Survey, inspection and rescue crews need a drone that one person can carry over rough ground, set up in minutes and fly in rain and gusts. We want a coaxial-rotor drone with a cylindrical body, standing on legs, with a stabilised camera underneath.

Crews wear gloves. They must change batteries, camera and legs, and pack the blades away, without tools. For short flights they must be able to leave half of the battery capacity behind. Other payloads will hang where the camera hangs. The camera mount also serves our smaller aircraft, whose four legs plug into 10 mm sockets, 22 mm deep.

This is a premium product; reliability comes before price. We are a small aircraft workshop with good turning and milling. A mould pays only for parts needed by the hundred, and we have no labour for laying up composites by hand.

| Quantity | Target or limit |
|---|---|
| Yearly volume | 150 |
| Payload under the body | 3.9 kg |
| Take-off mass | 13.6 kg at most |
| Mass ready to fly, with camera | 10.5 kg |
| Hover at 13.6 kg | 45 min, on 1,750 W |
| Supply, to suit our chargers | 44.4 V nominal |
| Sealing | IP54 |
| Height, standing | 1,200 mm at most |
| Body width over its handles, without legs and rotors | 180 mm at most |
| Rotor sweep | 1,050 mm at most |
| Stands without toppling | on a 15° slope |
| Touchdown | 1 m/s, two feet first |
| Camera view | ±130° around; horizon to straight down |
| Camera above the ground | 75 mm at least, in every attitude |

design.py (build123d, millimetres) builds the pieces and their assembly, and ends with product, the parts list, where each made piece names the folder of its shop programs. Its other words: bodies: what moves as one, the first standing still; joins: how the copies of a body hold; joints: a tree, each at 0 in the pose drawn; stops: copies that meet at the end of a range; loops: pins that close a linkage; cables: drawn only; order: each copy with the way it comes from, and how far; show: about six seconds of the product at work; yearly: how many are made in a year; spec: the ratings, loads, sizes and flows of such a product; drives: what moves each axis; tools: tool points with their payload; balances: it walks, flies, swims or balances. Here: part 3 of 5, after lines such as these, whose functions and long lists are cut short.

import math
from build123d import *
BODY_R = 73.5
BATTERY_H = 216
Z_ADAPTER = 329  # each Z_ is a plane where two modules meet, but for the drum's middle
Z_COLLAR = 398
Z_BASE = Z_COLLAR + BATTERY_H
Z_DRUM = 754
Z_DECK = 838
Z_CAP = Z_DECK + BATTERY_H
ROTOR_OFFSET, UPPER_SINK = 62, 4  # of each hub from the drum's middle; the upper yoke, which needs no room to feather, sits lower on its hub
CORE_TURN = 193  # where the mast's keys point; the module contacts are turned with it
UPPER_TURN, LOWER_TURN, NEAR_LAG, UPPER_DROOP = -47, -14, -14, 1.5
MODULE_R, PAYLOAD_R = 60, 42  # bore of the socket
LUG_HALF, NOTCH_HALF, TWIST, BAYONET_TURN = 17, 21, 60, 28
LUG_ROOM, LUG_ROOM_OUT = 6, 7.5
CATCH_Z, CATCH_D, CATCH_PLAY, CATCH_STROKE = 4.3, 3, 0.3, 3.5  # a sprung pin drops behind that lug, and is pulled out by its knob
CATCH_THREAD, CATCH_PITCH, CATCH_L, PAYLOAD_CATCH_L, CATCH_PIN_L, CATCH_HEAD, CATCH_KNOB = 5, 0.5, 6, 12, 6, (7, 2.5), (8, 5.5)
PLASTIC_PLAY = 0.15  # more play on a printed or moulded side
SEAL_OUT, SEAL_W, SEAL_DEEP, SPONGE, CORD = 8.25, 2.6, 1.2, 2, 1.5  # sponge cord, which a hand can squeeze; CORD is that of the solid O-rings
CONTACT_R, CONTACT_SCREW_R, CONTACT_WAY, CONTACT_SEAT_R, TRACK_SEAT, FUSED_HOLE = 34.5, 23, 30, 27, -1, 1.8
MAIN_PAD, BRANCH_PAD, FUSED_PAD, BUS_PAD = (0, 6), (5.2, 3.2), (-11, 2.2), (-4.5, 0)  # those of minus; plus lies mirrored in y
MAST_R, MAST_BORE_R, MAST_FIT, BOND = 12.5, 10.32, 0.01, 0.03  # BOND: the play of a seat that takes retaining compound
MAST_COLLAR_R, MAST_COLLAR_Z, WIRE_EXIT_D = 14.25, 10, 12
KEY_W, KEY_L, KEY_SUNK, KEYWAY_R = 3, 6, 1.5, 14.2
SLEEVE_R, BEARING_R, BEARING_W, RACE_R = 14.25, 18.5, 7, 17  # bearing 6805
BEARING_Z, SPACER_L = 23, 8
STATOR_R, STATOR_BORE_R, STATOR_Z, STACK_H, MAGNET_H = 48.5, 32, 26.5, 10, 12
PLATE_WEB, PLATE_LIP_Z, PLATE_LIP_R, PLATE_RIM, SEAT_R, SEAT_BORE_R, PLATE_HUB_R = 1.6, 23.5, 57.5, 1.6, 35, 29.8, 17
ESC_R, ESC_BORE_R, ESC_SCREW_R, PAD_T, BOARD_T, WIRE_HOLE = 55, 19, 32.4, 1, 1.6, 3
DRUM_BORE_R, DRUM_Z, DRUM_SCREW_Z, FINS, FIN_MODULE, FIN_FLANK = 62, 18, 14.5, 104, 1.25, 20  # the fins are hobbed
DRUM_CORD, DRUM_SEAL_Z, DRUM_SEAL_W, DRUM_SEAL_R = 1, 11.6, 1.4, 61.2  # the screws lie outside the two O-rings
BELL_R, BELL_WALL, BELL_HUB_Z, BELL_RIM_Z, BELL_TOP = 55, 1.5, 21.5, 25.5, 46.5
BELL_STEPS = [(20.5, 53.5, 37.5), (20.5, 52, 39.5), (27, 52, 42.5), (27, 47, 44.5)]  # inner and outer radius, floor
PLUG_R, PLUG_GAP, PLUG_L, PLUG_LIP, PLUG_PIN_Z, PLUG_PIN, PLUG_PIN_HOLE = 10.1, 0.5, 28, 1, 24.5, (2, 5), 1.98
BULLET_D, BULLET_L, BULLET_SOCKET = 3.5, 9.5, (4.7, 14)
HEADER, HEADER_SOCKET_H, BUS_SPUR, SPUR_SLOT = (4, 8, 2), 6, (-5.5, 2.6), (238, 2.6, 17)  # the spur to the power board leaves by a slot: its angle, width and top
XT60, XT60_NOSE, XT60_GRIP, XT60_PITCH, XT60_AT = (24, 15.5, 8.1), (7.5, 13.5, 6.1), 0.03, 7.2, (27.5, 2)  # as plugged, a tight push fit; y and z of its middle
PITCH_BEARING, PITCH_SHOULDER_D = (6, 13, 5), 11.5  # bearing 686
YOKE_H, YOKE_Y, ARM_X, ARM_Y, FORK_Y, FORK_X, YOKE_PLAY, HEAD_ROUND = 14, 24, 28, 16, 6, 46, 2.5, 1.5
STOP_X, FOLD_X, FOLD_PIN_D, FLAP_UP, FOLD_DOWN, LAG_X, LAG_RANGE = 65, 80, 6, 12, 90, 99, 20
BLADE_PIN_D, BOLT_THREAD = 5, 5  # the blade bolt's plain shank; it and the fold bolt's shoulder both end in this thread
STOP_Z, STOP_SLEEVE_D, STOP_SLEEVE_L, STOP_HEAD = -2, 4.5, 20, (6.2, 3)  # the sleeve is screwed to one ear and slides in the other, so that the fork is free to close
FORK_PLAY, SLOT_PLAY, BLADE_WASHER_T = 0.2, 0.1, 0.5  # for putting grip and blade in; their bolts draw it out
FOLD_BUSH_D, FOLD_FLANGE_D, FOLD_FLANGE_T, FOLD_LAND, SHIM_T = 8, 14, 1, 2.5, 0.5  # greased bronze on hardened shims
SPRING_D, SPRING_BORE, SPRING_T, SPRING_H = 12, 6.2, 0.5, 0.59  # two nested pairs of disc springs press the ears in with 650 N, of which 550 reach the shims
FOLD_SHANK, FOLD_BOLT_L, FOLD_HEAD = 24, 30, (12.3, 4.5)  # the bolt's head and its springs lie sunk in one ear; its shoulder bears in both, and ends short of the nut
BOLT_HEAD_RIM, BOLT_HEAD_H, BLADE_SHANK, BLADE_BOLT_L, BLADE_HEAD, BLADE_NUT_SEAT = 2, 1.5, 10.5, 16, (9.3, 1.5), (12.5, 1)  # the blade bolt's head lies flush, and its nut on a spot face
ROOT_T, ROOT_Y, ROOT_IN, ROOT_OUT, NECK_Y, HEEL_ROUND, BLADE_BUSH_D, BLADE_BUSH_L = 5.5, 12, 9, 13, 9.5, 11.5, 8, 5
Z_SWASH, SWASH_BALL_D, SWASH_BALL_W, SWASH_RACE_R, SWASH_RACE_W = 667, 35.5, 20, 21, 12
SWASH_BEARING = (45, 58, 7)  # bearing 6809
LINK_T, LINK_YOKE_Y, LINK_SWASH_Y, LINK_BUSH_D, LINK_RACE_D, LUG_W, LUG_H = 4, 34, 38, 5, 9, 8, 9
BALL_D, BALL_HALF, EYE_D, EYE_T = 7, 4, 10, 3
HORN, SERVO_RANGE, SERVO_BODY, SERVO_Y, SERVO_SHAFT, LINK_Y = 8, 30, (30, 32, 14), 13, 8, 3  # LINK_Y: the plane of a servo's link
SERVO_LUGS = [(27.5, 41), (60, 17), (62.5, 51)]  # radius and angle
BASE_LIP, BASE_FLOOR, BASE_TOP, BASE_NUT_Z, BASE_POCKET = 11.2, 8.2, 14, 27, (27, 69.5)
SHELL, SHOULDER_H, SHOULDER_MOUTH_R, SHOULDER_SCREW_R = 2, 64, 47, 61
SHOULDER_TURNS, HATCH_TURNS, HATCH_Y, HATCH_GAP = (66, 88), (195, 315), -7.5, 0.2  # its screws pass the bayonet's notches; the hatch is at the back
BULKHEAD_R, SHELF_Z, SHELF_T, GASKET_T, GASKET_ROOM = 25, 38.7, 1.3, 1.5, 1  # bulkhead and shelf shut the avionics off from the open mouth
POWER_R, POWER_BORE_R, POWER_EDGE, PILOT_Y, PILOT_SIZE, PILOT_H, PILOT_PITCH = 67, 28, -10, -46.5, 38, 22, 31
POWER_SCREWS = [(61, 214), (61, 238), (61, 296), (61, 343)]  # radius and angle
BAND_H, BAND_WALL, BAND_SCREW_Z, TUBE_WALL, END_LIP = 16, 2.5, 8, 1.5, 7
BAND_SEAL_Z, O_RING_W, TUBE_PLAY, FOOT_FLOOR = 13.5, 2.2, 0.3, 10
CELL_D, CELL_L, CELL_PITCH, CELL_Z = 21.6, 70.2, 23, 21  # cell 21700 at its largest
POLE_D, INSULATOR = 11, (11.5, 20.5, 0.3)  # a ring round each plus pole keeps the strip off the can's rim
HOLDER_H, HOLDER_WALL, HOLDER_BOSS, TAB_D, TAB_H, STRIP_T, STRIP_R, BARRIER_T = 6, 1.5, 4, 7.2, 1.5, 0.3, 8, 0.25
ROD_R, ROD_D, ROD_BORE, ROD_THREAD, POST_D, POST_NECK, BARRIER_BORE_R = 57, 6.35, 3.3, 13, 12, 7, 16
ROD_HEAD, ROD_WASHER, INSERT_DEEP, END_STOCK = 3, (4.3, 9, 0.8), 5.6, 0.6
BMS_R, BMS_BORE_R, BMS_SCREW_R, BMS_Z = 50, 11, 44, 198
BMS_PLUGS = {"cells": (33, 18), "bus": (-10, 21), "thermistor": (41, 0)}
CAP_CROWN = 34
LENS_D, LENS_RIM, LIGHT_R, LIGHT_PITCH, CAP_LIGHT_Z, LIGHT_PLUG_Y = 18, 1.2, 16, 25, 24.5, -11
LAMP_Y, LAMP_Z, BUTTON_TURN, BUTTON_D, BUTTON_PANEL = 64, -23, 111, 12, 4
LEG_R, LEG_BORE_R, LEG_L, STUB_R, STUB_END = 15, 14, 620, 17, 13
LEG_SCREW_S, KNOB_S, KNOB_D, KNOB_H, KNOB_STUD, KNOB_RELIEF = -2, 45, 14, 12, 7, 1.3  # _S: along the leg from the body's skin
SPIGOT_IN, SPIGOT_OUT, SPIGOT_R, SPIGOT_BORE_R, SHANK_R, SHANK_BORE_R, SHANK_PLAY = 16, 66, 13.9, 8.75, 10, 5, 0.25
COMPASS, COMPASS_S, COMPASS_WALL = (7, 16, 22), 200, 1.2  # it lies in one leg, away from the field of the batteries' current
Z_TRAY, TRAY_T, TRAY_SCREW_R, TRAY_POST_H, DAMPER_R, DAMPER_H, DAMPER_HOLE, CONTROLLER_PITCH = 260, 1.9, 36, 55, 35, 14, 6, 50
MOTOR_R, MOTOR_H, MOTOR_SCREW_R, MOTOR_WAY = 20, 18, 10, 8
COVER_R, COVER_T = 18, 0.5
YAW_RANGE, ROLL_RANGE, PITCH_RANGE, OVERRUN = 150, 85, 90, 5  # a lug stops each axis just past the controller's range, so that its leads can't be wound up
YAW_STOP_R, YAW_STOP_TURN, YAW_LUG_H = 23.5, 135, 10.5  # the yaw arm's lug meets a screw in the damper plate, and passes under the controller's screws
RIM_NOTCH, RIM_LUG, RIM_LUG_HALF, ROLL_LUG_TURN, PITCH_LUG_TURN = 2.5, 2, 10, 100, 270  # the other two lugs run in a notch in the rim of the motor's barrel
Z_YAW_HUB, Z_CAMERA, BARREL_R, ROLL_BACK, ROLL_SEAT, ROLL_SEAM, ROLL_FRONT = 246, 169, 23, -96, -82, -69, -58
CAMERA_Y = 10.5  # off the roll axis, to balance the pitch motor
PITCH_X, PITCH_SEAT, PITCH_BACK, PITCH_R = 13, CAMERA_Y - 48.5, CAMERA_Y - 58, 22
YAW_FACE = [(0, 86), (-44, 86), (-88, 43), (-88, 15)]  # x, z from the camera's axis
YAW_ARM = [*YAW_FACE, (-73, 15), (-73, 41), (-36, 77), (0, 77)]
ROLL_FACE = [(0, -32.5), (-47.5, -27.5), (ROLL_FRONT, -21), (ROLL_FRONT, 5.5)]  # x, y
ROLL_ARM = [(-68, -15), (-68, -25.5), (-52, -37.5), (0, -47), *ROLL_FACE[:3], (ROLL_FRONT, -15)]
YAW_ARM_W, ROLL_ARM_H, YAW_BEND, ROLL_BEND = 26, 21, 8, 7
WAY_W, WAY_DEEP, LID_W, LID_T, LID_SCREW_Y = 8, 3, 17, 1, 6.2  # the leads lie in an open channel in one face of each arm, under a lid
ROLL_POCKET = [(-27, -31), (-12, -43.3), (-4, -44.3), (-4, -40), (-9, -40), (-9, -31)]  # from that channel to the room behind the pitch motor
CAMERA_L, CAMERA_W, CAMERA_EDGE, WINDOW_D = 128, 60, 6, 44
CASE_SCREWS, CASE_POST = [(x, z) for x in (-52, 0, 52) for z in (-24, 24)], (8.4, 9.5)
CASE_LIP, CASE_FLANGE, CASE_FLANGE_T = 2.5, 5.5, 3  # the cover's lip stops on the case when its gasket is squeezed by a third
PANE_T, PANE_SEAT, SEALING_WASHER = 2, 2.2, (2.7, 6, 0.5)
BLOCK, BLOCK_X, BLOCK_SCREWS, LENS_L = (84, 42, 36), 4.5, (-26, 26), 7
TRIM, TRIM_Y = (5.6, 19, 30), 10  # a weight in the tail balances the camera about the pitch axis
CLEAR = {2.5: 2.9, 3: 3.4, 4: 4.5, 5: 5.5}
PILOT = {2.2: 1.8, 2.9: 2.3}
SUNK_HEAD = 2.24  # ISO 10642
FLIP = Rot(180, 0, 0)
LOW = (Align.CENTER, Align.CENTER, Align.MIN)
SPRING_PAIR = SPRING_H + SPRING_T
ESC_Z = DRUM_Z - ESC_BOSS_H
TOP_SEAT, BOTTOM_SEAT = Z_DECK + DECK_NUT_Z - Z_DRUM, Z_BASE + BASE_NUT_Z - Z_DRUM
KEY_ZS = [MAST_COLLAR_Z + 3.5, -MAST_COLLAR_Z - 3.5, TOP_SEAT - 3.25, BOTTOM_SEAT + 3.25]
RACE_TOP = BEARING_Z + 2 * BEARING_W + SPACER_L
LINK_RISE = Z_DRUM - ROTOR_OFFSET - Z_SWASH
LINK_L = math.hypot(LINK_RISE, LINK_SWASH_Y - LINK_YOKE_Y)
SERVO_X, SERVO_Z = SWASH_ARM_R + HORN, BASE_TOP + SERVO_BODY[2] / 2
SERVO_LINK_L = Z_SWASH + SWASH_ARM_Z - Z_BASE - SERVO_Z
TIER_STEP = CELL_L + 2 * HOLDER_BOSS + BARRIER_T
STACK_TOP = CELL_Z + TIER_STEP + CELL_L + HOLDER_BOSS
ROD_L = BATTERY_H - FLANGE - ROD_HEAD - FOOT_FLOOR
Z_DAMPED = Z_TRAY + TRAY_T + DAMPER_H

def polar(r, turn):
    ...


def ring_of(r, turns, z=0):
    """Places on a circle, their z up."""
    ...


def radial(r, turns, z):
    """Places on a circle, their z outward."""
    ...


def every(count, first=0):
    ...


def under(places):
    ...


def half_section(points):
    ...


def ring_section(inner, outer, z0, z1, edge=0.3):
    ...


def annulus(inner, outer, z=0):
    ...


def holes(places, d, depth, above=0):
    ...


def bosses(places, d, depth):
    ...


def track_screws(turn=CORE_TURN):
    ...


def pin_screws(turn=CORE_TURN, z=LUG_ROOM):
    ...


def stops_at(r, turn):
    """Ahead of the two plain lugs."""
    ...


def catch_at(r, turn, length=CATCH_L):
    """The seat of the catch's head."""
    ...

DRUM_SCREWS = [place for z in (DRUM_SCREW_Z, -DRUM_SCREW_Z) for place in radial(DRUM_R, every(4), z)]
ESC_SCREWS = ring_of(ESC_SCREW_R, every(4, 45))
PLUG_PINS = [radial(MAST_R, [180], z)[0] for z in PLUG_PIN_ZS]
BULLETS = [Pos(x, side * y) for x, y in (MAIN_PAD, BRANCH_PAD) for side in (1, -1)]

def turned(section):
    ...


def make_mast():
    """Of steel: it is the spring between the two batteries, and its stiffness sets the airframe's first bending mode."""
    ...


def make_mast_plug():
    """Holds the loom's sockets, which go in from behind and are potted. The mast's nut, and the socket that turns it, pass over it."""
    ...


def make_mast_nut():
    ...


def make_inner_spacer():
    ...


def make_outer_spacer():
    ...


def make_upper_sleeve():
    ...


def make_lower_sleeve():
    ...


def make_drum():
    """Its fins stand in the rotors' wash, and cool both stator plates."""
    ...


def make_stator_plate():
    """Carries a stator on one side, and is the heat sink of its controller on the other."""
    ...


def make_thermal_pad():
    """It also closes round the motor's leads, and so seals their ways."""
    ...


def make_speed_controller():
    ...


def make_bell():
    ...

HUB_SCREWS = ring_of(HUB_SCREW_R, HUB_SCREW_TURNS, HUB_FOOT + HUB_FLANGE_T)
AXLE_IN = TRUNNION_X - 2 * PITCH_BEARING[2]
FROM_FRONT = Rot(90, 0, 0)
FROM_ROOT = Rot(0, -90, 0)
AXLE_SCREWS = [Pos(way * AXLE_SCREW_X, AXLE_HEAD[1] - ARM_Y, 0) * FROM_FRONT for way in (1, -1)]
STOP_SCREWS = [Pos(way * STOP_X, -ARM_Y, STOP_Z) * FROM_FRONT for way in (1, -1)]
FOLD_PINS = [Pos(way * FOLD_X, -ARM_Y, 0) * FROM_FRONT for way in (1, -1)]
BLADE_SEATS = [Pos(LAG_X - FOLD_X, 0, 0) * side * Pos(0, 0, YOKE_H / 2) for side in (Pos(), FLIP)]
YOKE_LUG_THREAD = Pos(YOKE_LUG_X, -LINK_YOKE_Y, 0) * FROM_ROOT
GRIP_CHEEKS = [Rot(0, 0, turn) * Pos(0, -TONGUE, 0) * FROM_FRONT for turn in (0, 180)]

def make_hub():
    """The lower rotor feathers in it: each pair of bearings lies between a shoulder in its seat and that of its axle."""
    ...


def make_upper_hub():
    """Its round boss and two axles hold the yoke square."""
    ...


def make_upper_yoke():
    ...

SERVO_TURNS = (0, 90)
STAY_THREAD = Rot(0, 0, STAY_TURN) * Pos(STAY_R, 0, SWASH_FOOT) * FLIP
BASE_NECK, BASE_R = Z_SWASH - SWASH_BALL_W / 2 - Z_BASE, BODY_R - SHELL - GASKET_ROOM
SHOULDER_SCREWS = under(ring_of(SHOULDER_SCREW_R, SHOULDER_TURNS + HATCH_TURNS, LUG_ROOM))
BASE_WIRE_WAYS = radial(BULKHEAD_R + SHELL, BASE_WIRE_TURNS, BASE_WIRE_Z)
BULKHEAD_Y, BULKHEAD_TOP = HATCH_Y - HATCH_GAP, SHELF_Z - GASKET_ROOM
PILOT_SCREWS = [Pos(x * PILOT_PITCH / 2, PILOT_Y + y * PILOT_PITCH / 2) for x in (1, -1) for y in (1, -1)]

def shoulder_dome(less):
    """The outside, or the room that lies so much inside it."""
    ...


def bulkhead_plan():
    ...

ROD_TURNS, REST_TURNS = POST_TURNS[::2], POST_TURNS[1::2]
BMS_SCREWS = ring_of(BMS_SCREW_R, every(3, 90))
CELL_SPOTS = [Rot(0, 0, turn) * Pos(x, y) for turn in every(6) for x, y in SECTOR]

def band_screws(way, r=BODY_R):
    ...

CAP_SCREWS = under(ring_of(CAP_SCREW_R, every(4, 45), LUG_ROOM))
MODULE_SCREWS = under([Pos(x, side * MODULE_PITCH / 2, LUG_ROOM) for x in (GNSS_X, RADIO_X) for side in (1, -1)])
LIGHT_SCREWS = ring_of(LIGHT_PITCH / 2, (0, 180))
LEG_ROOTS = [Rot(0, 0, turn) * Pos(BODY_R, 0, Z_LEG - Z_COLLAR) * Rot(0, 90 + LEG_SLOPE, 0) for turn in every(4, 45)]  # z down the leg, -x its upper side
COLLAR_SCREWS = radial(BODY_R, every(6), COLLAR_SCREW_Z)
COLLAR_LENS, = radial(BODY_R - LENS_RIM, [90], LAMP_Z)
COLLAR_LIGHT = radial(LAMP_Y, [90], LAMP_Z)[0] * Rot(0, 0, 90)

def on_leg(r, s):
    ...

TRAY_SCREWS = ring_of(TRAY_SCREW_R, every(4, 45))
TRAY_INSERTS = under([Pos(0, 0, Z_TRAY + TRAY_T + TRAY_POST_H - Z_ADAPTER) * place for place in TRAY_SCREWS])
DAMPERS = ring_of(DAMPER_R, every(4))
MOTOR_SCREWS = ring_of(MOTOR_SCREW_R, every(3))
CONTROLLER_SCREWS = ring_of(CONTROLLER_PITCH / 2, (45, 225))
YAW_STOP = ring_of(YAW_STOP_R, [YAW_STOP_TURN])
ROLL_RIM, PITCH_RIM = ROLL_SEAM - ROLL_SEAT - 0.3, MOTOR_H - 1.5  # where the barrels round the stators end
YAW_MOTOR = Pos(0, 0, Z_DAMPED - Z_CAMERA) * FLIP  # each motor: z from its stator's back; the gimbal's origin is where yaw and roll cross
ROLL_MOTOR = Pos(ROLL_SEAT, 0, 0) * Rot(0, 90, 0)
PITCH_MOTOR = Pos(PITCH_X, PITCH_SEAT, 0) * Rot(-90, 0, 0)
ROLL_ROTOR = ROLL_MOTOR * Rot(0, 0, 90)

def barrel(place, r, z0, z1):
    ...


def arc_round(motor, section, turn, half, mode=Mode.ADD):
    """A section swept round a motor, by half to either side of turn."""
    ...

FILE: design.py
def rim_notch(motor, r, rim, turn, reach):
    arc_round(motor, [(MOTOR_R, rim - RIM_NOTCH), (r + 1, rim - RIM_NOTCH), (r + 1, rim), (MOTOR_R, rim)], turn, reach + OVERRUN + RIM_LUG_HALF, Mode.SUBTRACT)


def rim_lug(motor, r, rim, turn, root):
    arc_round(motor, [(MOTOR_R + 0.5, rim - RIM_LUG), (r, rim - RIM_LUG, 0.3), (r, root), (MOTOR_R + 0.5, root)], turn, RIM_LUG_HALF)


def yaw_lug():
    """It rises through the tray, and its head reaches out past the stop screw's middle."""
    inner, neck, head, root, top = MOTOR_R + 0.5, BARREL_R - 0.2, YAW_STOP_R + 1, -MOTOR_H - 1, YAW_LUG_H - MOTOR_H
    section = [(inner, root), (neck, root), (neck, top - 4.5), (head, top - 3), (head, top, 0.3), (inner, top, 0.3)]
    arc_round(YAW_MOTOR * FLIP, section, YAW_STOP_TURN + 180, 180 - YAW_RANGE - OVERRUN - math.degrees(math.asin(1.5 / YAW_STOP_R)))


def house_stator(motor, back):
    """A motor's bore and seat, and behind them the room for its leads and screws, with a seat for the cover."""
    holes(under([motor]), 2 * MOTOR_R + 1, MOTOR_H)
    holes([motor * Pos(0, 0, -SHELL)], 2 * MOTOR_R - 2, back - 2 * SHELL)
    holes([motor * Pos(0, 0, -SHELL)], 2 * COVER_R - 6, back)
    holes(under([motor * Pos(0, 0, -back)]), 2 * COVER_R + 0.5, COVER_T + 0.1)
    holes([motor], MOTOR_WAY, SHELL)
    holes([motor * place for place in MOTOR_SCREWS], CLEAR[2.5], SHELL)


def seat_rotor(motor, depth):
    face = motor * Pos(0, 0, MOTOR_H) * FLIP
    holes([face], MOTOR_WAY + 2, depth)
    holes([face * place for place in MOTOR_SCREWS], CLEAR[2.5], SHELL)
    holes([face * place * Pos(0, 0, -SHELL) for place in MOTOR_SCREWS], 5.2, 12)


def band(face, radius, deep):
    """The strip that lies so deep under an arm's rounded face; over it, if deep is negative."""
    with BuildSketch() as strip_plan:
        with BuildLine():
            FilletPolyline(*face, radius=radius)
            offset(amount=abs(deep), side=Side.LEFT if deep > 0 else Side.RIGHT)
        make_face()
    return strip_plan.sketch


def yaw_lid_side(play):
    """Between the arm's two barrels."""
    with BuildSketch(Plane.XZ) as side:
        add(band(YAW_FACE, YAW_BEND, LID_T))
        with Locations((-BARREL_R - play, BARREL_R + play)):
            Rectangle(2 * BODY_R, 2 * BODY_R, align=(Align.MAX, Align.MIN), mode=Mode.INTERSECT)
    return side.sketch


def roll_strip(deep, play):
    """Along the roll arm's inner face, up to the pitch motor's barrel."""
    with BuildSketch() as plan:
        add(band(ROLL_FACE, ROLL_BEND, deep))
        with Locations((PITCH_X - PITCH_R - play, 0)):
            Rectangle(2 * BODY_R, 2 * BODY_R, align=(Align.MAX, Align.CENTER), mode=Mode.INTERSECT)
    return plan.sketch


def lid_screws(plane, start, end, parts, lift):
    """On a straight of an arm's face, at these parts of its length: one on either side of the channel."""
    start, way = Vector(start), Vector(end) - Vector(start)
    return [plane.location * Location(Plane(start + way * part, x_dir=way, z_dir=way.cross(Vector(0, 0, 1)))) * Pos(0, side * LID_SCREW_Y, lift) for part, side in zip(parts, (1, -1))]


YAW_LID_SCREWS = lid_screws(Plane.XZ, *YAW_FACE[1:3], (0.2, 0.85), 0)
ROLL_LID_SCREWS = lid_screws(Plane.XY, *ROLL_FACE[:2], (0.4, 0.85), LID_T)


def make_yaw_arm():
    with BuildPart() as arm:
        with BuildSketch(Plane.XZ) as side:
            Polygon(*YAW_ARM, align=None)
            fillet([v for v in side.vertices() if v.X < 0 and v.Y > 20], YAW_BEND)
        extrude(amount=YAW_ARM_W / 2, both=True)
        fillet([e for e in arm.edges() if abs(e.center().Y) > 1 and e.center().X < -1 and e.center().Z > 16], 3)
        barrel(YAW_MOTOR * FLIP, BARREL_R, Z_YAW_HUB - Z_DAMPED, -MOTOR_H)
        barrel(ROLL_MOTOR, BARREL_R, ROLL_BACK - ROLL_SEAT, ROLL_RIM)
        seat_rotor(YAW_MOTOR, 7)
        yaw_lug()
        house_stator(ROLL_MOTOR, ROLL_SEAT - ROLL_BACK)
        rim_notch(ROLL_MOTOR, BARREL_R, ROLL_RIM, ROLL_LUG_TURN, ROLL_RANGE)
        extrude(Plane.XZ * band(YAW_FACE, YAW_BEND, LID_T + WAY_DEEP), WAY_W / 2, both=True, mode=Mode.SUBTRACT)
        with Locations(YAW_MOTOR * Pos(0, 0, MOTOR_H)):  # under the motor the channel is open
            Box(MOTOR_R - 1, WAY_W, 5, align=(Align.MAX, Align.CENTER, Align.MIN), mode=Mode.SUBTRACT)
        extrude(yaw_lid_side(0), LID_W / 2 + PLASTIC_PLAY, both=True, mode=Mode.SUBTRACT)
        holes(YAW_LID_SCREWS, PILOT[2.2], 7.5)
    return arm.part


def make_yaw_lid():
    """Lies flush in the arm."""
    with BuildPart() as lid:
        extrude(yaw_lid_side(2 * PLASTIC_PLAY), LID_W / 2, both=True)
        holes(YAW_LID_SCREWS, 2.5, LID_T)
    return lid.part


def make_roll_arm():
    with BuildPart() as arm:
        with BuildSketch() as plan:
            Polygon(*ROLL_ARM, align=None)
            fillet([v for v in plan.vertices() if v.X < 0 and v.Y < -20], ROLL_BEND)
        extrude(amount=ROLL_ARM_H / 2, both=True)
        fillet([e for e in arm.edges() if abs(e.center().Z) > 1 and e.center().X < -1 and e.center().Y < -16], 2.5)
        barrel(ROLL_MOTOR, BARREL_R, ROLL_SEAM - ROLL_SEAT + 0.3, ROLL_FRONT - ROLL_SEAT)
        barrel(PITCH_MOTOR, PITCH_R, PITCH_BACK - PITCH_SEAT, PITCH_RIM)
        holes([ROLL_MOTOR * Pos(0, 0, MOTOR_H)], 2 * MOTOR_R + 1, MOTOR_H)
        seat_rotor(ROLL_ROTOR, 6)
        rim_lug(ROLL_MOTOR, BARREL_R, ROLL_RIM, ROLL_LUG_TURN, MOTOR_H)
        house_stator(PITCH_MOTOR, PITCH_SEAT - PITCH_BACK)
        rim_notch(PITCH_MOTOR, PITCH_R, PITCH_RIM, PITCH_LUG_TURN, PITCH_RANGE)
        with BuildSketch() as way:
            add(roll_strip(WAY_DEEP, 0))
            Polygon(*ROLL_POCKET, align=None)
        extrude(way.sketch, WAY_W / 2, both=True, mode=Mode.SUBTRACT)
        holes(ROLL_LID_SCREWS, PILOT[2.2], 7.5)
    return arm.part


def make_roll_lid():
    """Lies on the arm's inner face, and closes the roll motor's shaft."""
    with BuildPart() as lid:
        extrude(roll_strip(-LID_T, 2 * PLASTIC_PLAY), LID_W / 2, both=True)
        holes(ROLL_LID_SCREWS, 2.5, LID_T)
    return lid.part


def make_motor_cover():
    with BuildPart() as cover:
        Cylinder(COVER_R, COVER_T, align=LOW)
    return cover.part


WINDOW = Pos(CAMERA_L / 2, 0, 0) * Rot(0, 90, 0)
CASE_SPLIT = CAMERA_W / 2 - CAMERA_EDGE  # the cover's seam lies in an edge
CASE_RIM = Pos(0, CASE_SPLIT, 0) * Rot(-90, 0, 0)
CASE_POSTS = [CASE_RIM * Pos(x, z) for x, z in CASE_SCREWS]
BLOCK_POSTS = [Pos(BLOCK_X + x, BLOCK[1] / 2, 0) * Rot(-90, 0, 0) for x in BLOCK_SCREWS]


def case_outline(less, posts=False):
    """The camera's section at its seam, so far in from the outside."""
    with BuildSketch() as plan:
        Rectangle(CAMERA_L - 2 * less, CAMERA_W - 2 * less)
        chamfer(plan.vertices(), CAMERA_EDGE - 0.6 * less)
        if posts:
            with Locations(*CASE_SCREWS):
                Circle(CASE_POST[0] / 2, mode=Mode.SUBTRACT)
    return plan.sketch


def camera_half(keep):
    """Origin on the pitch axis; a flange runs round the seam."""
    with BuildPart() as room:
        Box(CAMERA_L - 2 * SHELL, CAMERA_W - 2 * SHELL, CAMERA_W - 2 * SHELL)
        chamfer(room.edges(), CAMERA_EDGE - 1)
        extrude(CASE_RIM * Pos(0, 0, -CASE_FLANGE_T) * (case_outline(0) - case_outline(CASE_FLANGE, posts=True)), 2 * CAMERA_EDGE, dir=(0, 1, 0), mode=Mode.SUBTRACT)
        holes(CASE_POSTS, *CASE_POST)
        holes([WINDOW], WINDOW_D + 3, PANE_SEAT + SHELL)
    with BuildPart() as half:
        Box(CAMERA_L, CAMERA_W, CAMERA_W)
        chamfer(half.edges(), CAMERA_EDGE)
        add(room.part, mode=Mode.SUBTRACT)
        split(bisect_by=Plane.XZ.offset(-CASE_SPLIT), keep=keep)
    return half.part


def make_camera_case():
    """A tub with no seam over its top; the window is bedded in silicone from the outside."""
    with BuildPart() as case:
        add(camera_half(Keep.TOP))
        holes([WINDOW], WINDOW_D - 4, PANE_SEAT + SHELL)
        holes([WINDOW], WINDOW_D + 2 * PLASTIC_PLAY, PANE_SEAT)
        rotor = Pos(-PITCH_X, -CAMERA_Y, 0) * PITCH_MOTOR
        bosses([rotor * Pos(0, 0, MOTOR_H + SHELL)], 2 * MOTOR_R - 4, SHELL)
        seat_rotor(rotor, 3)
        rim_lug(rotor, PITCH_R, PITCH_RIM, PITCH_LUG_TURN, MOTOR_H + SHELL)
        holes(CASE_POSTS, PILOT[2.2], CASE_POST[1] - 1.5)
    return case.part


def make_camera_cover():
    with BuildPart() as cover:
        add(camera_half(Keep.BOTTOM))
        extrude(CASE_RIM * case_outline(CASE_LIP), GASKET_ROOM, dir=(0, 1, 0), mode=Mode.SUBTRACT)
        bosses(under(BLOCK_POSTS), SEALING_WASHER[1] + 2 * SHELL, (CAMERA_W - BLOCK[1] - SHELL) / 2)
        holes(under(CASE_POSTS), 2.5, CAMERA_EDGE)
        holes(under([place * Pos(0, 0, GASKET_ROOM + SHELL) for place in CASE_POSTS]), 4.8, CAMERA_EDGE)
        holes(under(BLOCK_POSTS), CLEAR[2.5], SHELL)
        holes(under([place * Pos(0, 0, SHELL) for place in BLOCK_POSTS]), SEALING_WASHER[1] + 0.6, CAMERA_W / 2)
    return cover.part


def make_camera_gasket():
    """Self-adhesive, and as thick as it is when free; it also seals round the cover's screws."""
    with BuildPart() as gasket:
        extrude(case_outline(CASE_LIP + 0.2) - case_outline(CASE_FLANGE, posts=True), GASKET_T, dir=(0, 0, 1))
        holes(under([Pos(*screw) for screw in CASE_SCREWS]), 2.2, GASKET_T)
    return gasket.part


# ---------------------------------------------------------------- bought parts

def make_screw(standard, d, length):
    """Origin on the face that bears, the shank toward -z."""
    r = d / 2
    head = {"ISO4762": [(0.75 * d + (0.5 if d > 2.5 else 0.375), 0), (0.75 * d + (0.5 if d > 2.5 else 0.375), d, 0.1 * d), (0, d)],
            "ISO7380": [(0.95 * d, 0), (0.95 * d, 0.1 * d), (0.78 * d, 0.33 * d), (0.42 * d, 0.55 * d), (0, 0.55 * d)],
            "TAPPING": [(0.95 * d, 0), (0.95 * d, 0.48 * d), (0.62 * d, 0.83 * d), (0, 0.83 * d)],
            "ISO10642": [(SUNK_HEAD * r, 0), (0, 0)], "ISO4026": [(0, 0)]}[standard]
    neck = -(SUNK_HEAD - 1) * r if standard == "ISO10642" else 0
    tip = [(0.1 * d, -length), (r, 0.8 * d - length)] if standard == "TAPPING" else [(r, -length, 0.12 * d)]
    with BuildPart() as screw:
        revolve(half_section([(0, -length), *tip, (r, neck), *head]), Axis.Z)
        with BuildSketch(Plane.XY.offset(head[-1][1])):
            if standard == "TAPPING":
                with PolarLocations(0, 2, 0, 180):
                    Rectangle(d, d / 4)
            else:
                RegularPolygon({"ISO4762": 0.4, "ISO4026": 0.25}.get(standard, 0.32) * d, 6, major_radius=False)
        extrude(amount=-0.4 * d, mode=Mode.SUBTRACT)
    return screw.part


def make_shank_screw(d, shank, length):
    """An extra low head, a plain shank or shoulder of diameter d, and an M5 thread; origin under its head."""
    r, head = d / 2 - 0.01, d / 2 + BOLT_HEAD_RIM
    shank_end = (r, -shank, 0.3) if d > BOLT_THREAD else (r, -shank)
    with BuildPart() as bolt:
        revolve(half_section([(0, -length), (BOLT_THREAD / 2, -length, 0.5), (BOLT_THREAD / 2, -shank), shank_end, (r, 0), (head, 0), (head, BOLT_HEAD_H, 0.3), (0, BOLT_HEAD_H)]), Axis.Z)
        with BuildSketch(Plane.XY.offset(BOLT_HEAD_H)):
            RegularPolygon(1.5, 6, major_radius=False)
        extrude(amount=-2, mode=Mode.SUBTRACT)
    return bolt.part


def make_nut(d, flats, height, collar=0):
    """With a collar, it is a lock nut."""
    with BuildPart() as nut:
        with BuildSketch():
            RegularPolygon(flats / 2, 6, major_radius=False)
        extrude(amount=height)
        if collar:
            with Locations((0, 0, height)):
                Cone(0.47 * flats, 0.4 * flats, collar, align=LOW)
        holes([FLIP], d, height + collar)
    return nut.part


def make_disc_spring():
    """As fitted, with its outer edge on z = 0; free, it is 0.85 high."""
    return turned([(SPRING_BORE / 2, SPRING_H - SPRING_T), (SPRING_D / 2, 0), (SPRING_D / 2, SPRING_T), (SPRING_BORE / 2, SPRING_H)])


def make_ring(bore, outside, height, z=0, edge=0):
    return turned([corner[:3 if edge else 2] for corner in ring_section(bore / 2, outside / 2, z, z + height, edge)])


def make_pin(d, length):
    return turned([(0, 0), (d / 2, 0, d / 10), (d / 2, length, d / 10), (0, length)])


def make_races(bore, outside, width):
    """Inner and outer ring of a sealed ball bearing."""
    split_d = bore + 0.32 * (outside - bore)
    return make_ring(bore, split_d, width, edge=0.25), make_ring(split_d + 0.04, outside, width, edge=0.25)


def make_o_ring(bore, cord=CORD):
    """The bore is that of the ring as stretched on its groove."""
    with BuildPart() as ring:
        Torus((bore + cord) / 2, cord / 2)
    return ring.part


def make_key():
    with BuildPart() as key:
        with BuildSketch():
            SlotOverall(KEY_L, KEY_W)
        extrude(amount=KEY_W)
    return key.part


def make_stator():
    with BuildPart() as stator:
        with BuildSketch(Plane.XY.offset(STATOR_Z)):
            add(annulus(STATOR_BORE_R, STATOR_R))
            with PolarLocations(STATOR_R, 24, 7.5):
                Rectangle(3, 2, mode=Mode.SUBTRACT)
        extrude(amount=STACK_H)
        revolve(half_section(ring_section(SEAT_R + 1, STATOR_R - 2, STATOR_Z - 3.5, STATOR_Z + STACK_H + 3.5, 1.5)), Axis.Z)
    return stator.part


def make_magnet_ring():
    return make_ring(2 * STATOR_R + 1, 2 * (BELL_R - BELL_WALL) - 0.1, MAGNET_H, BELL_STEPS[0][2] - MAGNET_H, 0.3)


def make_race(outside, width, ball):
    with BuildPart() as race:
        revolve(half_section([(0, -width / 2), (outside / 2, -width / 2, 0.3), (outside / 2, width / 2, 0.3), (0, width / 2)]), Axis.Z)
        Sphere(ball / 2 + 0.02, mode=Mode.SUBTRACT)
    return race.part


def make_link_ball():
    with BuildPart() as ball:
        Sphere(BALL_D / 2)
        Cylinder(2.2, 2 * BALL_HALF)
        Cylinder(1.52, 2 * BALL_HALF, mode=Mode.SUBTRACT)
    return ball.part


def make_ball_link():
    with BuildPart() as link:
        with BuildSketch():
            with Locations((0, 0), (0, SERVO_LINK_L)):
                Circle(EYE_D / 2)
            Rectangle(5, SERVO_LINK_L, align=(Align.CENTER, Align.MIN))
        extrude(amount=EYE_T / 2, both=True)
        with Locations((0, 0), (0, SERVO_LINK_L)):
            Sphere(BALL_D / 2 + 0.02, mode=Mode.SUBTRACT)
    return link.part


def make_hex_spacer(length):
    """An M3 stud at its foot and an M3 thread in its head."""
    with BuildPart() as post:
        with BuildSketch():
            RegularPolygon(2.75, 6, major_radius=False)
        extrude(amount=length)
        bosses([Pos()], 3, 4)
        holes([Pos(0, 0, length)], 3, 8)
    return post.part


def make_wire_bush(d, length):
    """Origin under its flange."""
    r = d / 2 - BOND
    return turned([(r - 0.8, -length, 0.3), (r, -length, 0.2), (r, 0), (r + 0.75, 0), (r + 0.75, 0.8), (r - 0.8, 0.8, 0.4)])


def make_grommet(d, length, bore):
    """The slit along its length is left out, simplified; origin on its outer face."""
    return make_ring(bore, d - 2 * BOND, length, -length, 0.5)


def make_bullet():
    """Its tail is soldered in a contact board."""
    r, tail = BULLET_D / 2, WIRE_HOLE / 2 - BOND
    return turned([(0, -BOARD_T), (tail, -BOARD_T), (tail, 0), (r + 0.5, 0), (r + 0.5, PLUG_GAP - 0.1), (r, PLUG_GAP - 0.1), (r, BULLET_L, 0.6), (0, BULLET_L)])


def make_bullet_socket():
    r, mouth, (d, length) = BULLET_D / 2 + 0.01, PLUG_GAP + PLUG_LIP, BULLET_SOCKET
    return turned([(r, mouth, 0.2), (d / 2, mouth), (d / 2, mouth + length), (0, mouth + length), (0, BULLET_L + 1), (r, BULLET_L + 1)])


def make_block(*size):
    """A plug or a cased module; pins are left out"""
    with BuildPart() as block:
        Box(*size, align=LOW)
    return block.part


def make_xt60(socket):
    """Origin in the middle of the plugged pair; the socket, on the live side, lies toward +x."""
    seam = XT60[0] / 2 - XT60_NOSE[0] - 0.5
    with BuildPart() as half:
        Box(*XT60)
        chamfer(half.edges().filter_by(Axis.X).group_by(Axis.Y)[-1], 2)
        split(bisect_by=Plane.YZ.offset(seam), keep=Keep.TOP if socket else Keep.BOTTOM)
        with BuildSketch(Plane.YZ.offset(seam)) as nose:
            Rectangle(*[size + XT60_GRIP * socket for size in XT60_NOSE[1:]])
            chamfer(nose.vertices().group_by(Axis.X)[-1], 1.5)
        extrude(amount=-XT60_NOSE[0], mode=Mode.ADD if socket else Mode.SUBTRACT)
    return half.part


def make_plug_pad():
    """As it lies on the mast's collar."""
    y, z = XT60_AT
    with BuildPart() as foam:
        with Locations((XT60[0] / 4, y - XT60[1] / 2, z)):
            Box(XT60[0] / 2, XT60[1] / 2, XT60[2], align=(Align.CENTER, Align.MAX, Align.CENTER))
        Cylinder(MAST_COLLAR_R, 2 * MAST_COLLAR_Z, mode=Mode.SUBTRACT)
    return foam.part


def make_servo():
    """z = 0 at its foot, x and y from the mast."""
    with BuildPart() as servo:
        with Locations((SERVO_X + SERVO_SHAFT, SERVO_Y, 0)):
            Box(*SERVO_BODY, align=(Align.MAX, Align.MIN, Align.MIN))
        fillet(servo.edges().filter_by(Axis.Z), 2)
        lugs = [Pos(*polar(r, turn), 2) for r, turn in SERVO_LUGS]
        bosses(lugs, 8, 2)
        holes(lugs, 3.2, 2)
        holes([Pos(SERVO_X, SERVO_Y, SERVO_BODY[2] / 2) * FROM_FRONT], 5.04, 6)
    return servo.part


def make_horn():
    """Origin where its shaft's axis meets the link's plane."""
    with BuildPart() as horn:
        with BuildSketch(Plane.XZ.offset(-BALL_HALF)):
            Circle(4.5)
            with Locations((-HORN / 2, 0)):
                SlotCenterToCenter(HORN, 6.5)
        extrude(amount=-4.5)
        bosses([Pos(0, BALL_HALF, 0) * FROM_FRONT], 5, SERVO_Y + 6 - LINK_Y - BALL_HALF)
        holes([Pos(-HORN, BALL_HALF, 0) * FROM_FRONT], 3, 4.5)
    return horn.part


def make_module(plan, height, screws):
    """A cased module, with M2.5 threads in its underside."""
    with BuildPart() as module:
        extrude(plan, height)
        chamfer(module.faces().sort_by(Axis.Z)[-1].edges(), 1)
        holes(under(screws), 2.5, 5.5)
    return module.part


def make_autopilot():
    return make_module(RectangleRounded(PILOT_SIZE, PILOT_SIZE, 3), PILOT_H, [Pos(0, -PILOT_Y) * place for place in PILOT_SCREWS])


def make_catch(length):
    """The sleeve of an index plunger; origin under its head."""
    with BuildPart() as sleeve:
        with BuildSketch():
            RegularPolygon(CATCH_HEAD[0] / 2, 6, major_radius=False)
        extrude(amount=CATCH_HEAD[1])
        bosses([Pos()], CATCH_THREAD, length)
        holes([Pos(0, 0, -length) * FLIP], CATCH_D + 0.05, CATCH_STROKE + 2)
        holes([Pos(0, 0, CATCH_HEAD[1])], CATCH_D - 0.95, length)
    return sleeve.part


def make_catch_pin(length):
    """Its pin and knob, as its spring holds them."""
    r, tip, foot, (knob_d, knob_h) = CATCH_D / 2, -length - CATCH_PIN_L, CATCH_HEAD[1], CATCH_KNOB
    return turned([(0, tip), (r, tip, 0.3), (r, 2 - length), (r - 0.5, 2 - length), (r - 0.5, foot), (r + 0.8, foot), (r + 0.8, foot + knob_h / 2),
                   (knob_d / 2, foot + knob_h / 2, 0.5), (knob_d / 2, foot + knob_h, 0.8), (0, foot + knob_h)])

def make_gasket():
    """Foam tape along the bulkhead's top and down both its ends, as thick as it is when free."""
    with BuildPart() as wall:
        extrude(Pos(0, 0, BASE_TOP) * bulkhead_plan(), BULKHEAD_TOP - BASE_TOP)
        add(shoulder_dome(SHELL + GASKET_ROOM), mode=Mode.INTERSECT)
    with BuildPart() as tape:
        extrude(Pos(0, 0, BASE_TOP) * bulkhead_plan(), BULKHEAD_TOP + GASKET_T - BASE_TOP)
        add(shoulder_dome(SHELL + GASKET_ROOM - GASKET_T), mode=Mode.INTERSECT)
        add(wall.part, mode=Mode.SUBTRACT)
    return tape.part


def make_hatch_gasket():
    """The same tape round the base plate's spigot, from one end of the bulkhead to the other."""
    with BuildPart() as tape:
        extrude(annulus(BASE_R, BASE_R + GASKET_T, BASE_TOP), -SHELL)
        split(bisect_by=Plane((0, BULKHEAD_Y, 0), z_dir=(0, -1, 0)))
    return tape.part


def make_trim_weight():
    with BuildPart() as weight:
        with Locations((SHELL - CAMERA_L / 2, TRIM_Y, 0)):
            Box(*TRIM, align=(Align.MIN, Align.CENTER, Align.CENTER))
    return weight.part


def make_cell():
    r, rim = CELL_D / 2, CELL_L - INSULATOR[2]
    return turned([(0, 0), (r, 0, 0.4), (r, CELL_L - 4.5), (r - 0.6, CELL_L - 3.8), (r, CELL_L - 3.1), (r, rim, 0.4), (POLE_D / 2, rim), (POLE_D / 2, CELL_L), (0, CELL_L)])


def make_button():
    r = BUTTON_D / 2
    return turned([(0, -14), (r, -14, 0.5), (r, 0), (r + 1.5, 0), (r + 1.5, 1.5, 0.7), (r - 1.5, 1.5), (r - 1.5, 1), (0, 1)])


def make_thermistor():
    return turned([(0, 0), (1.5, 0, 0.3), (1.5, 5, 0.8), (0, 5)])


def make_leg():
    with BuildPart() as leg:
        extrude(annulus(LEG_BORE_R, LEG_R, STUB_END), LEG_L)
        holes([on_leg(LEG_R, KNOB_S)], 5.2, 3)
    return leg.part


def make_damper():
    half = [(DAMPER_HOLE / 2 - 1, DAMPER_H / 2 + TRAY_T + 1.5), (4.5, DAMPER_H / 2 + TRAY_T + 1.5, 0.8), (4.5, DAMPER_H / 2 + TRAY_T), (DAMPER_HOLE / 2, DAMPER_H / 2 + TRAY_T),
            (DAMPER_HOLE / 2, DAMPER_H / 2), (4.5, DAMPER_H / 2), (4.5, DAMPER_H / 2 - 1.5), (6.5, 2)]
    return turned([(r, -z, *edge) for r, z, *edge in half] + half[::-1])


def make_gimbal_stator():
    way = MOTOR_WAY / 2 - 0.5
    with BuildPart() as stator:
        revolve(half_section([(way, 0), (MOTOR_R, 0, 0.4), (MOTOR_R, 6), (MOTOR_R - 3, 6), (MOTOR_R - 3, 12), (way, 12)]), Axis.Z)
        holes(under(MOTOR_SCREWS), 2.5, 5)
    return stator.part


def make_gimbal_rotor():
    way = MOTOR_WAY / 2 - 0.5
    with BuildPart() as rotor:
        revolve(half_section([(way, 12.05), (MOTOR_R - 2.95, 12.05), (MOTOR_R - 2.95, 6.4), (MOTOR_R, 6.4), (MOTOR_R, MOTOR_H, 0.4), (way, MOTOR_H)]), Axis.Z)
        holes([Pos(0, 0, MOTOR_H) * place for place in MOTOR_SCREWS], 2.5, 5)
    return rotor.part


def make_gimbal_controller():
    with BuildPart() as controller:
        with Locations(Pos(0, 0, 6) * Rot(0, 0, 45)):
            Box(42, 40, 12, align=LOW)
        with Locations(*[place * Rot(0, 0, 45) for place in CONTROLLER_SCREWS]):
            Box(10, 12, 2, align=LOW)
        with Locations(*[Rot(0, 0, turn) * Pos(20, 0, 0) for turn in (45, 225)]):
            Box(2, 12, 6, align=LOW)
        holes(under(CONTROLLER_SCREWS), 3.2, 2)
    return controller.part


def make_pane():
    return turned([(0, 0), (WINDOW_D / 2, 0, 0.2), (WINDOW_D / 2, PANE_T, 0.2), (0, PANE_T)])


def make_zoom_block():
    with BuildPart() as block:
        with Locations((BLOCK_X, 0, 0)):
            Box(*BLOCK)
        bosses([Pos(BLOCK_X + BLOCK[0] / 2 + LENS_L, 0, 0) * Rot(0, 90, 0)], 34, LENS_L)
        holes(BLOCK_POSTS, 2.5, 5)
    return block.part


# ---------------------------------------------------------------- places

CORE = Rot(0, 0, CORE_TURN)
MIDDLE, DECK, BASE, SWASH = (Pos(0, 0, z) * CORE for z in (Z_DRUM, Z_DECK, Z_BASE, Z_SWASH))
MOTORS = [MIDDLE, MIDDLE * FLIP]
UPPER, LOWER = Pos(0, 0, Z_DRUM + ROTOR_OFFSET - UPPER_SINK) * Rot(0, 0, UPPER_TURN), Pos(0, 0, Z_DRUM - ROTOR_OFFSET) * Rot(0, 0, LOWER_TURN)
ROTORS, HUBS = [UPPER, LOWER], [UPPER * Pos(0, 0, UPPER_SINK), LOWER * FLIP]
BELLS = [hub * Pos(0, 0, -ROTOR_OFFSET) for hub in HUBS]
RACES = [motor * Pos(0, 0, z) for motor in MOTORS for z in (BEARING_Z, RACE_TOP - BEARING_W)]
ARMS = [rotor * Rot(0, 0, turn) for rotor in ROTORS for turn in (0, 180)]
PITCH_RACES = [arm * Pos(AXLE_IN + k * PITCH_BEARING[2], 0, 0) * Rot(0, 90, 0) for arm in ARMS[2:] for k in (0, 1)]
LAGS, DROOPS = [NEAR_LAG, 0, 0, 0], [UPPER_DROOP, UPPER_DROOP, 0, 0]
GRIPS = [arm * Pos(FOLD_X, FORK_PLAY / 2, 0) * Rot(0, droop, 0) for arm, droop in zip(ARMS, DROOPS)]  # against one shim; the springs bend the other ear in
BLADES = [grip * Pos(LAG_X - FOLD_X, 0, 0) * Rot(0, 0, lag) for grip, lag in zip(GRIPS, LAGS)]
FOLLOWER = LOWER * Pos(0, 0, -LINK_RISE)
LINK_TOP, LINK_BALL = LOWER * Pos(0, -LINK_YOKE_Y, 0), FOLLOWER * Pos(0, -LINK_SWASH_Y, 0) * FROM_ROOT
LINK = LINK_TOP * Rot(-math.degrees(math.asin((LINK_SWASH_Y - LINK_YOKE_Y) / LINK_L)), 0, 0) * Rot(0, 90, 0)
SERVOS = [BASE * Rot(0, 0, turn) for turn in SERVO_TURNS]
HORNS = [servo * Pos(SERVO_X, LINK_Y, SERVO_Z) for servo in SERVOS]
LINK_BALLS = [horn * Pos(-HORN, 0, z) * FROM_FRONT for horn in HORNS for z in (0, SERVO_LINK_L)]
STAY_BALLS = [SWASH * STAY_THREAD * Pos(0, 0, BALL_HALF), SWASH * STAY_THREAD * Pos(0, SERVO_LINK_L, BALL_HALF) * FLIP]
POWER = BASE * Pos(0, 0, BASE_TOP)
MAST_PLUGS = [DECK * Pos(0, 0, TRACK_SEAT) * FLIP, BASE * Pos(0, 0, LUG_ROOM)]
ESC_PLUGS = [motor * Pos(0, *XT60_AT) for motor in MOTORS]
BATTERIES = [Pos(0, 0, Z_DECK), Pos(0, 0, Z_COLLAR)]
HEADS = [battery * Pos(0, 0, BATTERY_H) for battery in BATTERIES]
TIERS = [battery * Pos(0, 0, CELL_Z + k * TIER_STEP) for battery in BATTERIES for k in (0, 1)]
CAP, COLLAR, ADAPTER, GIMBAL = (Pos(0, 0, z) for z in (Z_CAP, Z_COLLAR, Z_ADAPTER, Z_CAMERA))
LEGS = [COLLAR * root for root in LEG_ROOTS]
COMPASS_SEAT, SPIGOT_MOUTH = (LEGS[0] * Pos(0, 0, s) for s in (COMPASS_S, SPIGOT_OUT))
LIGHTS = [CAP * Pos(0, 0, CAP_LIGHT_Z), COLLAR * COLLAR_LIGHT]
LUG_FACES = [Pos(0, 0, Z_DECK), *HEADS, COLLAR, ADAPTER]
SOCKET_FACES = [Pos(0, 0, Z_BASE), *BATTERIES, CAP, ADAPTER]
GIMBAL_MOTORS = [GIMBAL * motor for motor in (YAW_MOTOR, ROLL_MOTOR, PITCH_MOTOR)]
GIMBAL_ROTORS = [GIMBAL * motor for motor in (YAW_MOTOR, ROLL_ROTOR, PITCH_MOTOR)]
CAMERA = GIMBAL * Pos(PITCH_X, CAMERA_Y, 0)
DAMPED = Pos(0, 0, Z_DAMPED + TRAY_T)


def each(frames, places, lift=0):
    return [frame * place * Pos(0, 0, lift) for frame in frames for place in places]


CELLS = [spot * (Pos(0, 0, CELL_L) * FLIP if k // 3 % 2 else Pos()) for k, spot in enumerate(CELL_SPOTS)]
EARS = [place * side for place in each(ROTORS, FOLD_PINS) for side in (Pos(), Pos(0, 0, -2 * ARM_Y) * FLIP)]  # the outer faces of each fork
ROD_ENDS = each(BATTERIES, under(ring_of(ROD_R, ROD_TURNS, FOOT_FLOOR)) + ring_of(ROD_R, ROD_TURNS, FOOT_FLOOR + ROD_L))
AT = {
    "Mast key": each([MIDDLE], [Pos(MAST_R - KEY_SUNK, 0, z) * Rot(0, 90, 0) for z in KEY_ZS]),
    "Plug pin": each([MIDDLE], PLUG_PINS, -PLUG_PIN[1] - 0.1),
    "Bullet": each(MAST_PLUGS, BULLETS),
    "Controller screw": each(MOTORS, under([Pos(0, 0, ESC_Z - BOARD_T) * place for place in ESC_SCREWS])),
    "Drum screw": each([MIDDLE], DRUM_SCREWS),
    "Hub screw": each(HUBS, HUB_SCREWS),
    "Axle": [arm * Rot(0, 90, 0) for arm in ARMS],
    "Axle screw": each(ROTORS, AXLE_SCREWS),
    "Stop screw": each(ROTORS, STOP_SCREWS, STOP_SLEEVE_L - ARM_Y - FORK_Y),
    "Stop sleeve": each(ROTORS, STOP_SCREWS, -ARM_Y - FORK_Y),
    "Fold bolt": each(EARS[::2], [Pos()], SHIM_T + 2 * SPRING_PAIR - FOLD_HEAD[1]),
    "Fold bolt washer": each(EARS[::2], [Pos()], -FOLD_HEAD[1]),
    "Fold spring": each(EARS[::2], [Pos(0, 0, SHIM_T + SPRING_PAIR + z - FOLD_HEAD[1]) * side for z, side in ((-SPRING_T, FLIP), (0, FLIP), (0, Pos()), (SPRING_T, Pos()))]),
    "Fold nut": each(EARS[1::2], [Pos()], -FOLD_HEAD[1]),
    "Fold shim": each(EARS, [Pos()], FORK_Y - ARM_Y - SHIM_T),
    "Fold bush": each(GRIPS, GRIP_CHEEKS),
    "Blade washer": each(BLADES, [Pos(0, 0, -ROOT_T / 2 - BLADE_WASHER_T), Pos(0, 0, ROOT_T / 2)]),
    "Blade bush": each(BLADES, [Pos(0, 0, -BLADE_BUSH_L / 2)]),
    "Blade bolt": each(GRIPS, BLADE_SEATS[:1], -BLADE_HEAD[1]),
    "Blade nut": each(GRIPS, BLADE_SEATS[1:], -BLADE_NUT_SEAT[1]),
    "Link screw": [*each(LINK_BALLS, [Pos()], BALL_HALF), LINK_BALL * Pos(0, 0, BALL_HALF), LOWER * YOKE_LUG_THREAD * Pos(0, 0, LINK_T + 1.1),
                   *each(STAY_BALLS, [Pos()], BALL_HALF)],
    "Servo screw": each(SERVOS, [Pos(*polar(r, turn), BASE_TOP + 2) for r, turn in SERVO_LUGS]),
    "Board screw": each([POWER], [Pos(*polar(r, turn), BOARD_T) for r, turn in POWER_SCREWS]),
    "Autopilot screw": each([POWER], under(PILOT_SCREWS)),
    "Shoulder screw": each([BASE], SHOULDER_SCREWS),
    "Shoulder insert": each([POWER], under(ring_of(SHOULDER_SCREW_R, SHOULDER_TURNS + HATCH_TURNS))),
    "Track board": each(LUG_FACES, [CORE], TRACK_SEAT),
    "Pin board": each(SOCKET_FACES, [CORE * FLIP], -LUG_ROOM),
    "Core contact screw": each(LUG_FACES[:1], track_screws(), BOARD_T) + each([SOCKET_FACES[0], CAP], pin_screws(), BOARD_T),
    "Track board screw": each(LUG_FACES[1:], track_screws(), BOARD_T),
    "Pin board screw": each([*BATTERIES, ADAPTER], pin_screws(), BOARD_T),
    "Stop pin": each(SOCKET_FACES[:4], stops_at(MODULE_R, BAYONET_TURN), 0.1) + each([ADAPTER], stops_at(PAYLOAD_R, BAYONET_TURN), 0.1),
    "Catch": each(SOCKET_FACES[:4], [catch_at(MODULE_R, BAYONET_TURN)]),
    "Payload catch": [ADAPTER * catch_at(PAYLOAD_R, BAYONET_TURN, PAYLOAD_CATCH_L)],
    "Module seal": each(LUG_FACES, [Pos(0, 0, -SEAL_DEEP / 2)]),
    "Band screw": [place for foot, head in zip(BATTERIES, HEADS) for place in each([foot], band_screws(1)) + each([head], band_screws(-1))],
    "Band seal": each(BATTERIES, [Pos(0, 0, BAND_SEAL_Z), Pos(0, 0, BATTERY_H - BAND_SEAL_Z)]),
    "Cushion": each(BATTERIES, ring_of(ROD_R, ROD_TURNS, STACK_TOP)),
    "Thermistor": each(TIERS[1::2], [Pos(-BMS_PLUGS["thermistor"][0], 0, CELL_L + STRIP_T)]),
    "Tie rod": each(BATTERIES, ring_of(ROD_R, ROD_TURNS, FOOT_FLOOR)),
    "Rod washer": ROD_ENDS,
    "Rod screw": each(ROD_ENDS, [Pos()], ROD_WASHER[2]),
    "Cell holder": each(TIERS, [Pos(), Pos(0, 0, CELL_L) * Rot(0, 180, 0)]),
    "Cell": each(TIERS, CELLS),
    "Cell insulator": each(TIERS, CELLS, CELL_L - INSULATOR[2]),
    "Link strip": each(TIERS, [Pos(0, 0, -STRIP_T) * Rot(0, 0, turn) for turn in every(3)] + [Pos(0, 0, CELL_L) * Rot(0, 0, turn) for turn in (60, 180)]),
    "End strip": each(TIERS, [Pos(0, 0, CELL_L) * Rot(0, 0, turn) for turn in (0, 300)]),
    "Battery board screw": each(BATTERIES, under([Pos(0, 0, BMS_Z) * place for place in BMS_SCREWS])),
    "Cap screw": each([CAP], CAP_SCREWS),
    "Module screw": each([CAP], MODULE_SCREWS),
    "Light screw": each(LIGHTS, under(LIGHT_SCREWS)),
    "Lens": [CAP * Pos(0, 0, CAP_CROWN - LENS_RIM), COLLAR * COLLAR_LENS],
    "Collar screw": each([COLLAR], COLLAR_SCREWS),
    "Leg screw": each(LEGS, [on_leg(STUB_R, LEG_SCREW_S)]),
    "Knob": each(LEGS, [on_leg(LEG_R, KNOB_S)]),
    "Tray insert": each([ADAPTER], TRAY_INSERTS),
    "Tray post": each([ADAPTER], TRAY_INSERTS),
    "Mast bush": each([MIDDLE], radial(MAST_COLLAR_R, (0, 180), 0)),
    "Base bush": each([BASE], BASE_WIRE_WAYS),
    "Gimbal bush": [DAMPED],
    "Tray screw": each([Pos(0, 0, Z_TRAY)], under(TRAY_SCREWS)),
    "Damper": each([Pos(0, 0, Z_DAMPED - DAMPER_H / 2)], DAMPERS),
    "Gimbal controller screw": each([DAMPED], CONTROLLER_SCREWS, 2),
    "Gimbal controller nut": each([DAMPED], under(CONTROLLER_SCREWS), TRAY_T),
    "Yaw stop screw": each([DAMPED], YAW_STOP),
    "Yaw stop nut": each([DAMPED], under(YAW_STOP), TRAY_T),
    "Stator screw": [motor * place * FLIP * Pos(0, 0, wall) for motor, wall in zip(GIMBAL_MOTORS, (TRAY_T, SHELL, SHELL)) for place in MOTOR_SCREWS],
    "Rotor screw": each(GIMBAL_ROTORS, MOTOR_SCREWS, MOTOR_H + SHELL),
    "Lid screw": each([GIMBAL], YAW_LID_SCREWS + ROLL_LID_SCREWS),
    "Case screw": each([CAMERA], CASE_POSTS, GASKET_ROOM + SHELL),
    "Block washer": each([CAMERA], BLOCK_POSTS, SHELL),
    "Block screw": each([CAMERA], BLOCK_POSTS, SHELL + SEALING_WASHER[2]),
    "Camera grommet": [CAMERA * Pos(0, SHELL - CAMERA_W / 2, 0) * Rot(-90, 0, 0)],
}
AT["Band insert"] = each(AT["Band screw"], [Pos()], -BAND_WALL - 0.1)
SCREWS = {  # thread locker holds those in metal, the catches and the mast nuts, and seals the band screws; it is left out of the joins
    "Controller screw": "ISO4762 M2.5x6", "Drum screw": "ISO7380 M3x8", "Hub screw": "ISO10642 M4x10", "Axle screw": "ISO7380 M4x25", "Stop screw": "ISO7380 M3x25",
    "Link screw": "ISO7380 M3x12", "Servo screw": "ISO7380 M3x6", "Board screw": "ISO7380 M3x6", "Autopilot screw": "ISO4762 M2.5x6", "Shoulder screw": "ISO10642 M3x12",
    "Core contact screw": "ISO7380 M3x6", "Track board screw": "TAPPING 2.9x9.5", "Pin board screw": "TAPPING 2.9x9.5", "Band screw": "ISO10642 M3x8", "Rod screw": "ISO7380 M4x12",
    "Battery board screw": "TAPPING 2.9x9.5", "Cap screw": "TAPPING 2.9x9.5", "Module screw": "ISO4762 M2.5x6", "Light screw": "TAPPING 2.2x6.5",
    "Collar screw": "ISO10642 M3x8", "Leg screw": "ISO7380 M4x12", "Tray screw": "ISO7380 M3x6", "Gimbal controller screw": "ISO7380 M3x10", "Yaw stop screw": "ISO7380 M3x12",
    "Stator screw": "ISO4762 M2.5x6", "Rotor screw": "ISO4762 M2.5x6", "Lid screw": "TAPPING 2.2x6.5", "Case screw": "TAPPING 2.2x9.5", "Block screw": "ISO4762 M2.5x6"}


def placed(name, piece=None):
    """The copies of a piece, or of the screw of that name."""
    if piece is None:
        standard, size = SCREWS[name].split()
        piece = make_screw(standard, *map(float, size.lstrip("M").split("x")))
    return [place * piece for place in AT[name]]


def copies(piece, places):
    return [place * piece for place in places]


if __name__ == "__main__":
    main_inner, main_outer = make_races(2 * MAST_R, 2 * BEARING_R, BEARING_W)
    pitch_inner, pitch_outer = make_races(*PITCH_BEARING)
    swash_inner, swash_outer = make_races(*SWASH_BEARING)
    insert, ball = make_ring(3, 4, 4, -4), make_link_ball()
    assembly = Compound(children=[
        MIDDLE * make_mast(),  # Mast-1
        *placed("Mast key", make_key()),  # Mast key
        *placed("Mast bush", make_wire_bush(WIRE_EXIT_D, 4)),  # Mast bush
        *copies(make_mast_plug(), MAST_PLUGS),  # Mast plug
        *placed("Plug pin", make_pin(*PLUG_PIN)),  # Plug pin
        *placed("Bullet", make_bullet()),  # Bullet
        *placed("Bullet", make_bullet_socket()),  # Bullet socket
        *copies(make_block(*HEADER), each(MAST_PLUGS, [Pos(*BUS_PAD)])),  # Bus header
        *copies(make_block(*HEADER[:2], HEADER_SOCKET_H), each(MAST_PLUGS, [Pos(*BUS_PAD)], HEADER[2])),  # Bus socket
        *copies(make_plug_pad(), MOTORS),  # Plug pad
        *copies(make_xt60(socket=True), ESC_PLUGS),  # Controller socket
        *copies(make_xt60(socket=False), ESC_PLUGS),  # Controller plug
        *copies(make_mast_nut(), [MIDDLE * Pos(0, 0, TOP_SEAT), MIDDLE * Pos(0, 0, BOTTOM_SEAT) * FLIP]),  # Mast nut
        *copies(make_stator_plate(), MOTORS),  # Stator plate
        *copies(make_stator(), MOTORS),  # Stator
        *copies(make_thermal_pad(), each(MOTORS, [Pos(0, 0, DRUM_Z - PAD_T)])),  # Thermal pad
        *copies(make_speed_controller(), each(MOTORS, [Pos(0, 0, ESC_Z) * FLIP])),  # Speed controller
        *placed("Controller screw"),  # Controller screw
        *copies(make_o_ring(DRUM_SEAL_R + DRUM_BORE_R - DRUM_CORD, DRUM_CORD), each(MOTORS, [Pos(0, 0, DRUM_SEAL_Z)])),  # Drum seal
        MIDDLE * make_drum(),  # Drum-1
        *placed("Drum screw"),  # Drum screw
        *copies(make_bell(), BELLS),  # Bell
        *copies(make_magnet_ring(), BELLS),  # Magnet ring
        *copies(main_inner, RACES),  # Main inner ring
        *copies(main_outer, RACES),  # Main outer ring
        *copies(make_inner_spacer(), each(MOTORS, [Pos(0, 0, BEARING_Z + BEARING_W)])),  # Inner spacer
        *copies(make_outer_spacer(), each(MOTORS, [Pos(0, 0, BEARING_Z + BEARING_W)])),  # Outer spacer
        MOTORS[0] * Pos(0, 0, RACE_TOP) * make_upper_sleeve(),  # Upper sleeve-1
        MOTORS[1] * Pos(0, 0, RACE_TOP) * make_lower_sleeve(),  # Lower sleeve-1
        HUBS[0] * make_upper_hub(),  # Upper hub-1
        HUBS[1] * make_hub(),  # Hub-1
        *placed("Hub screw"),  # Hub screw
        *copies(pitch_inner, PITCH_RACES),  # Pitch inner ring
        *copies(pitch_outer, PITCH_RACES),  # Pitch outer ring
        UPPER * make_upper_yoke(),  # Upper yoke-1
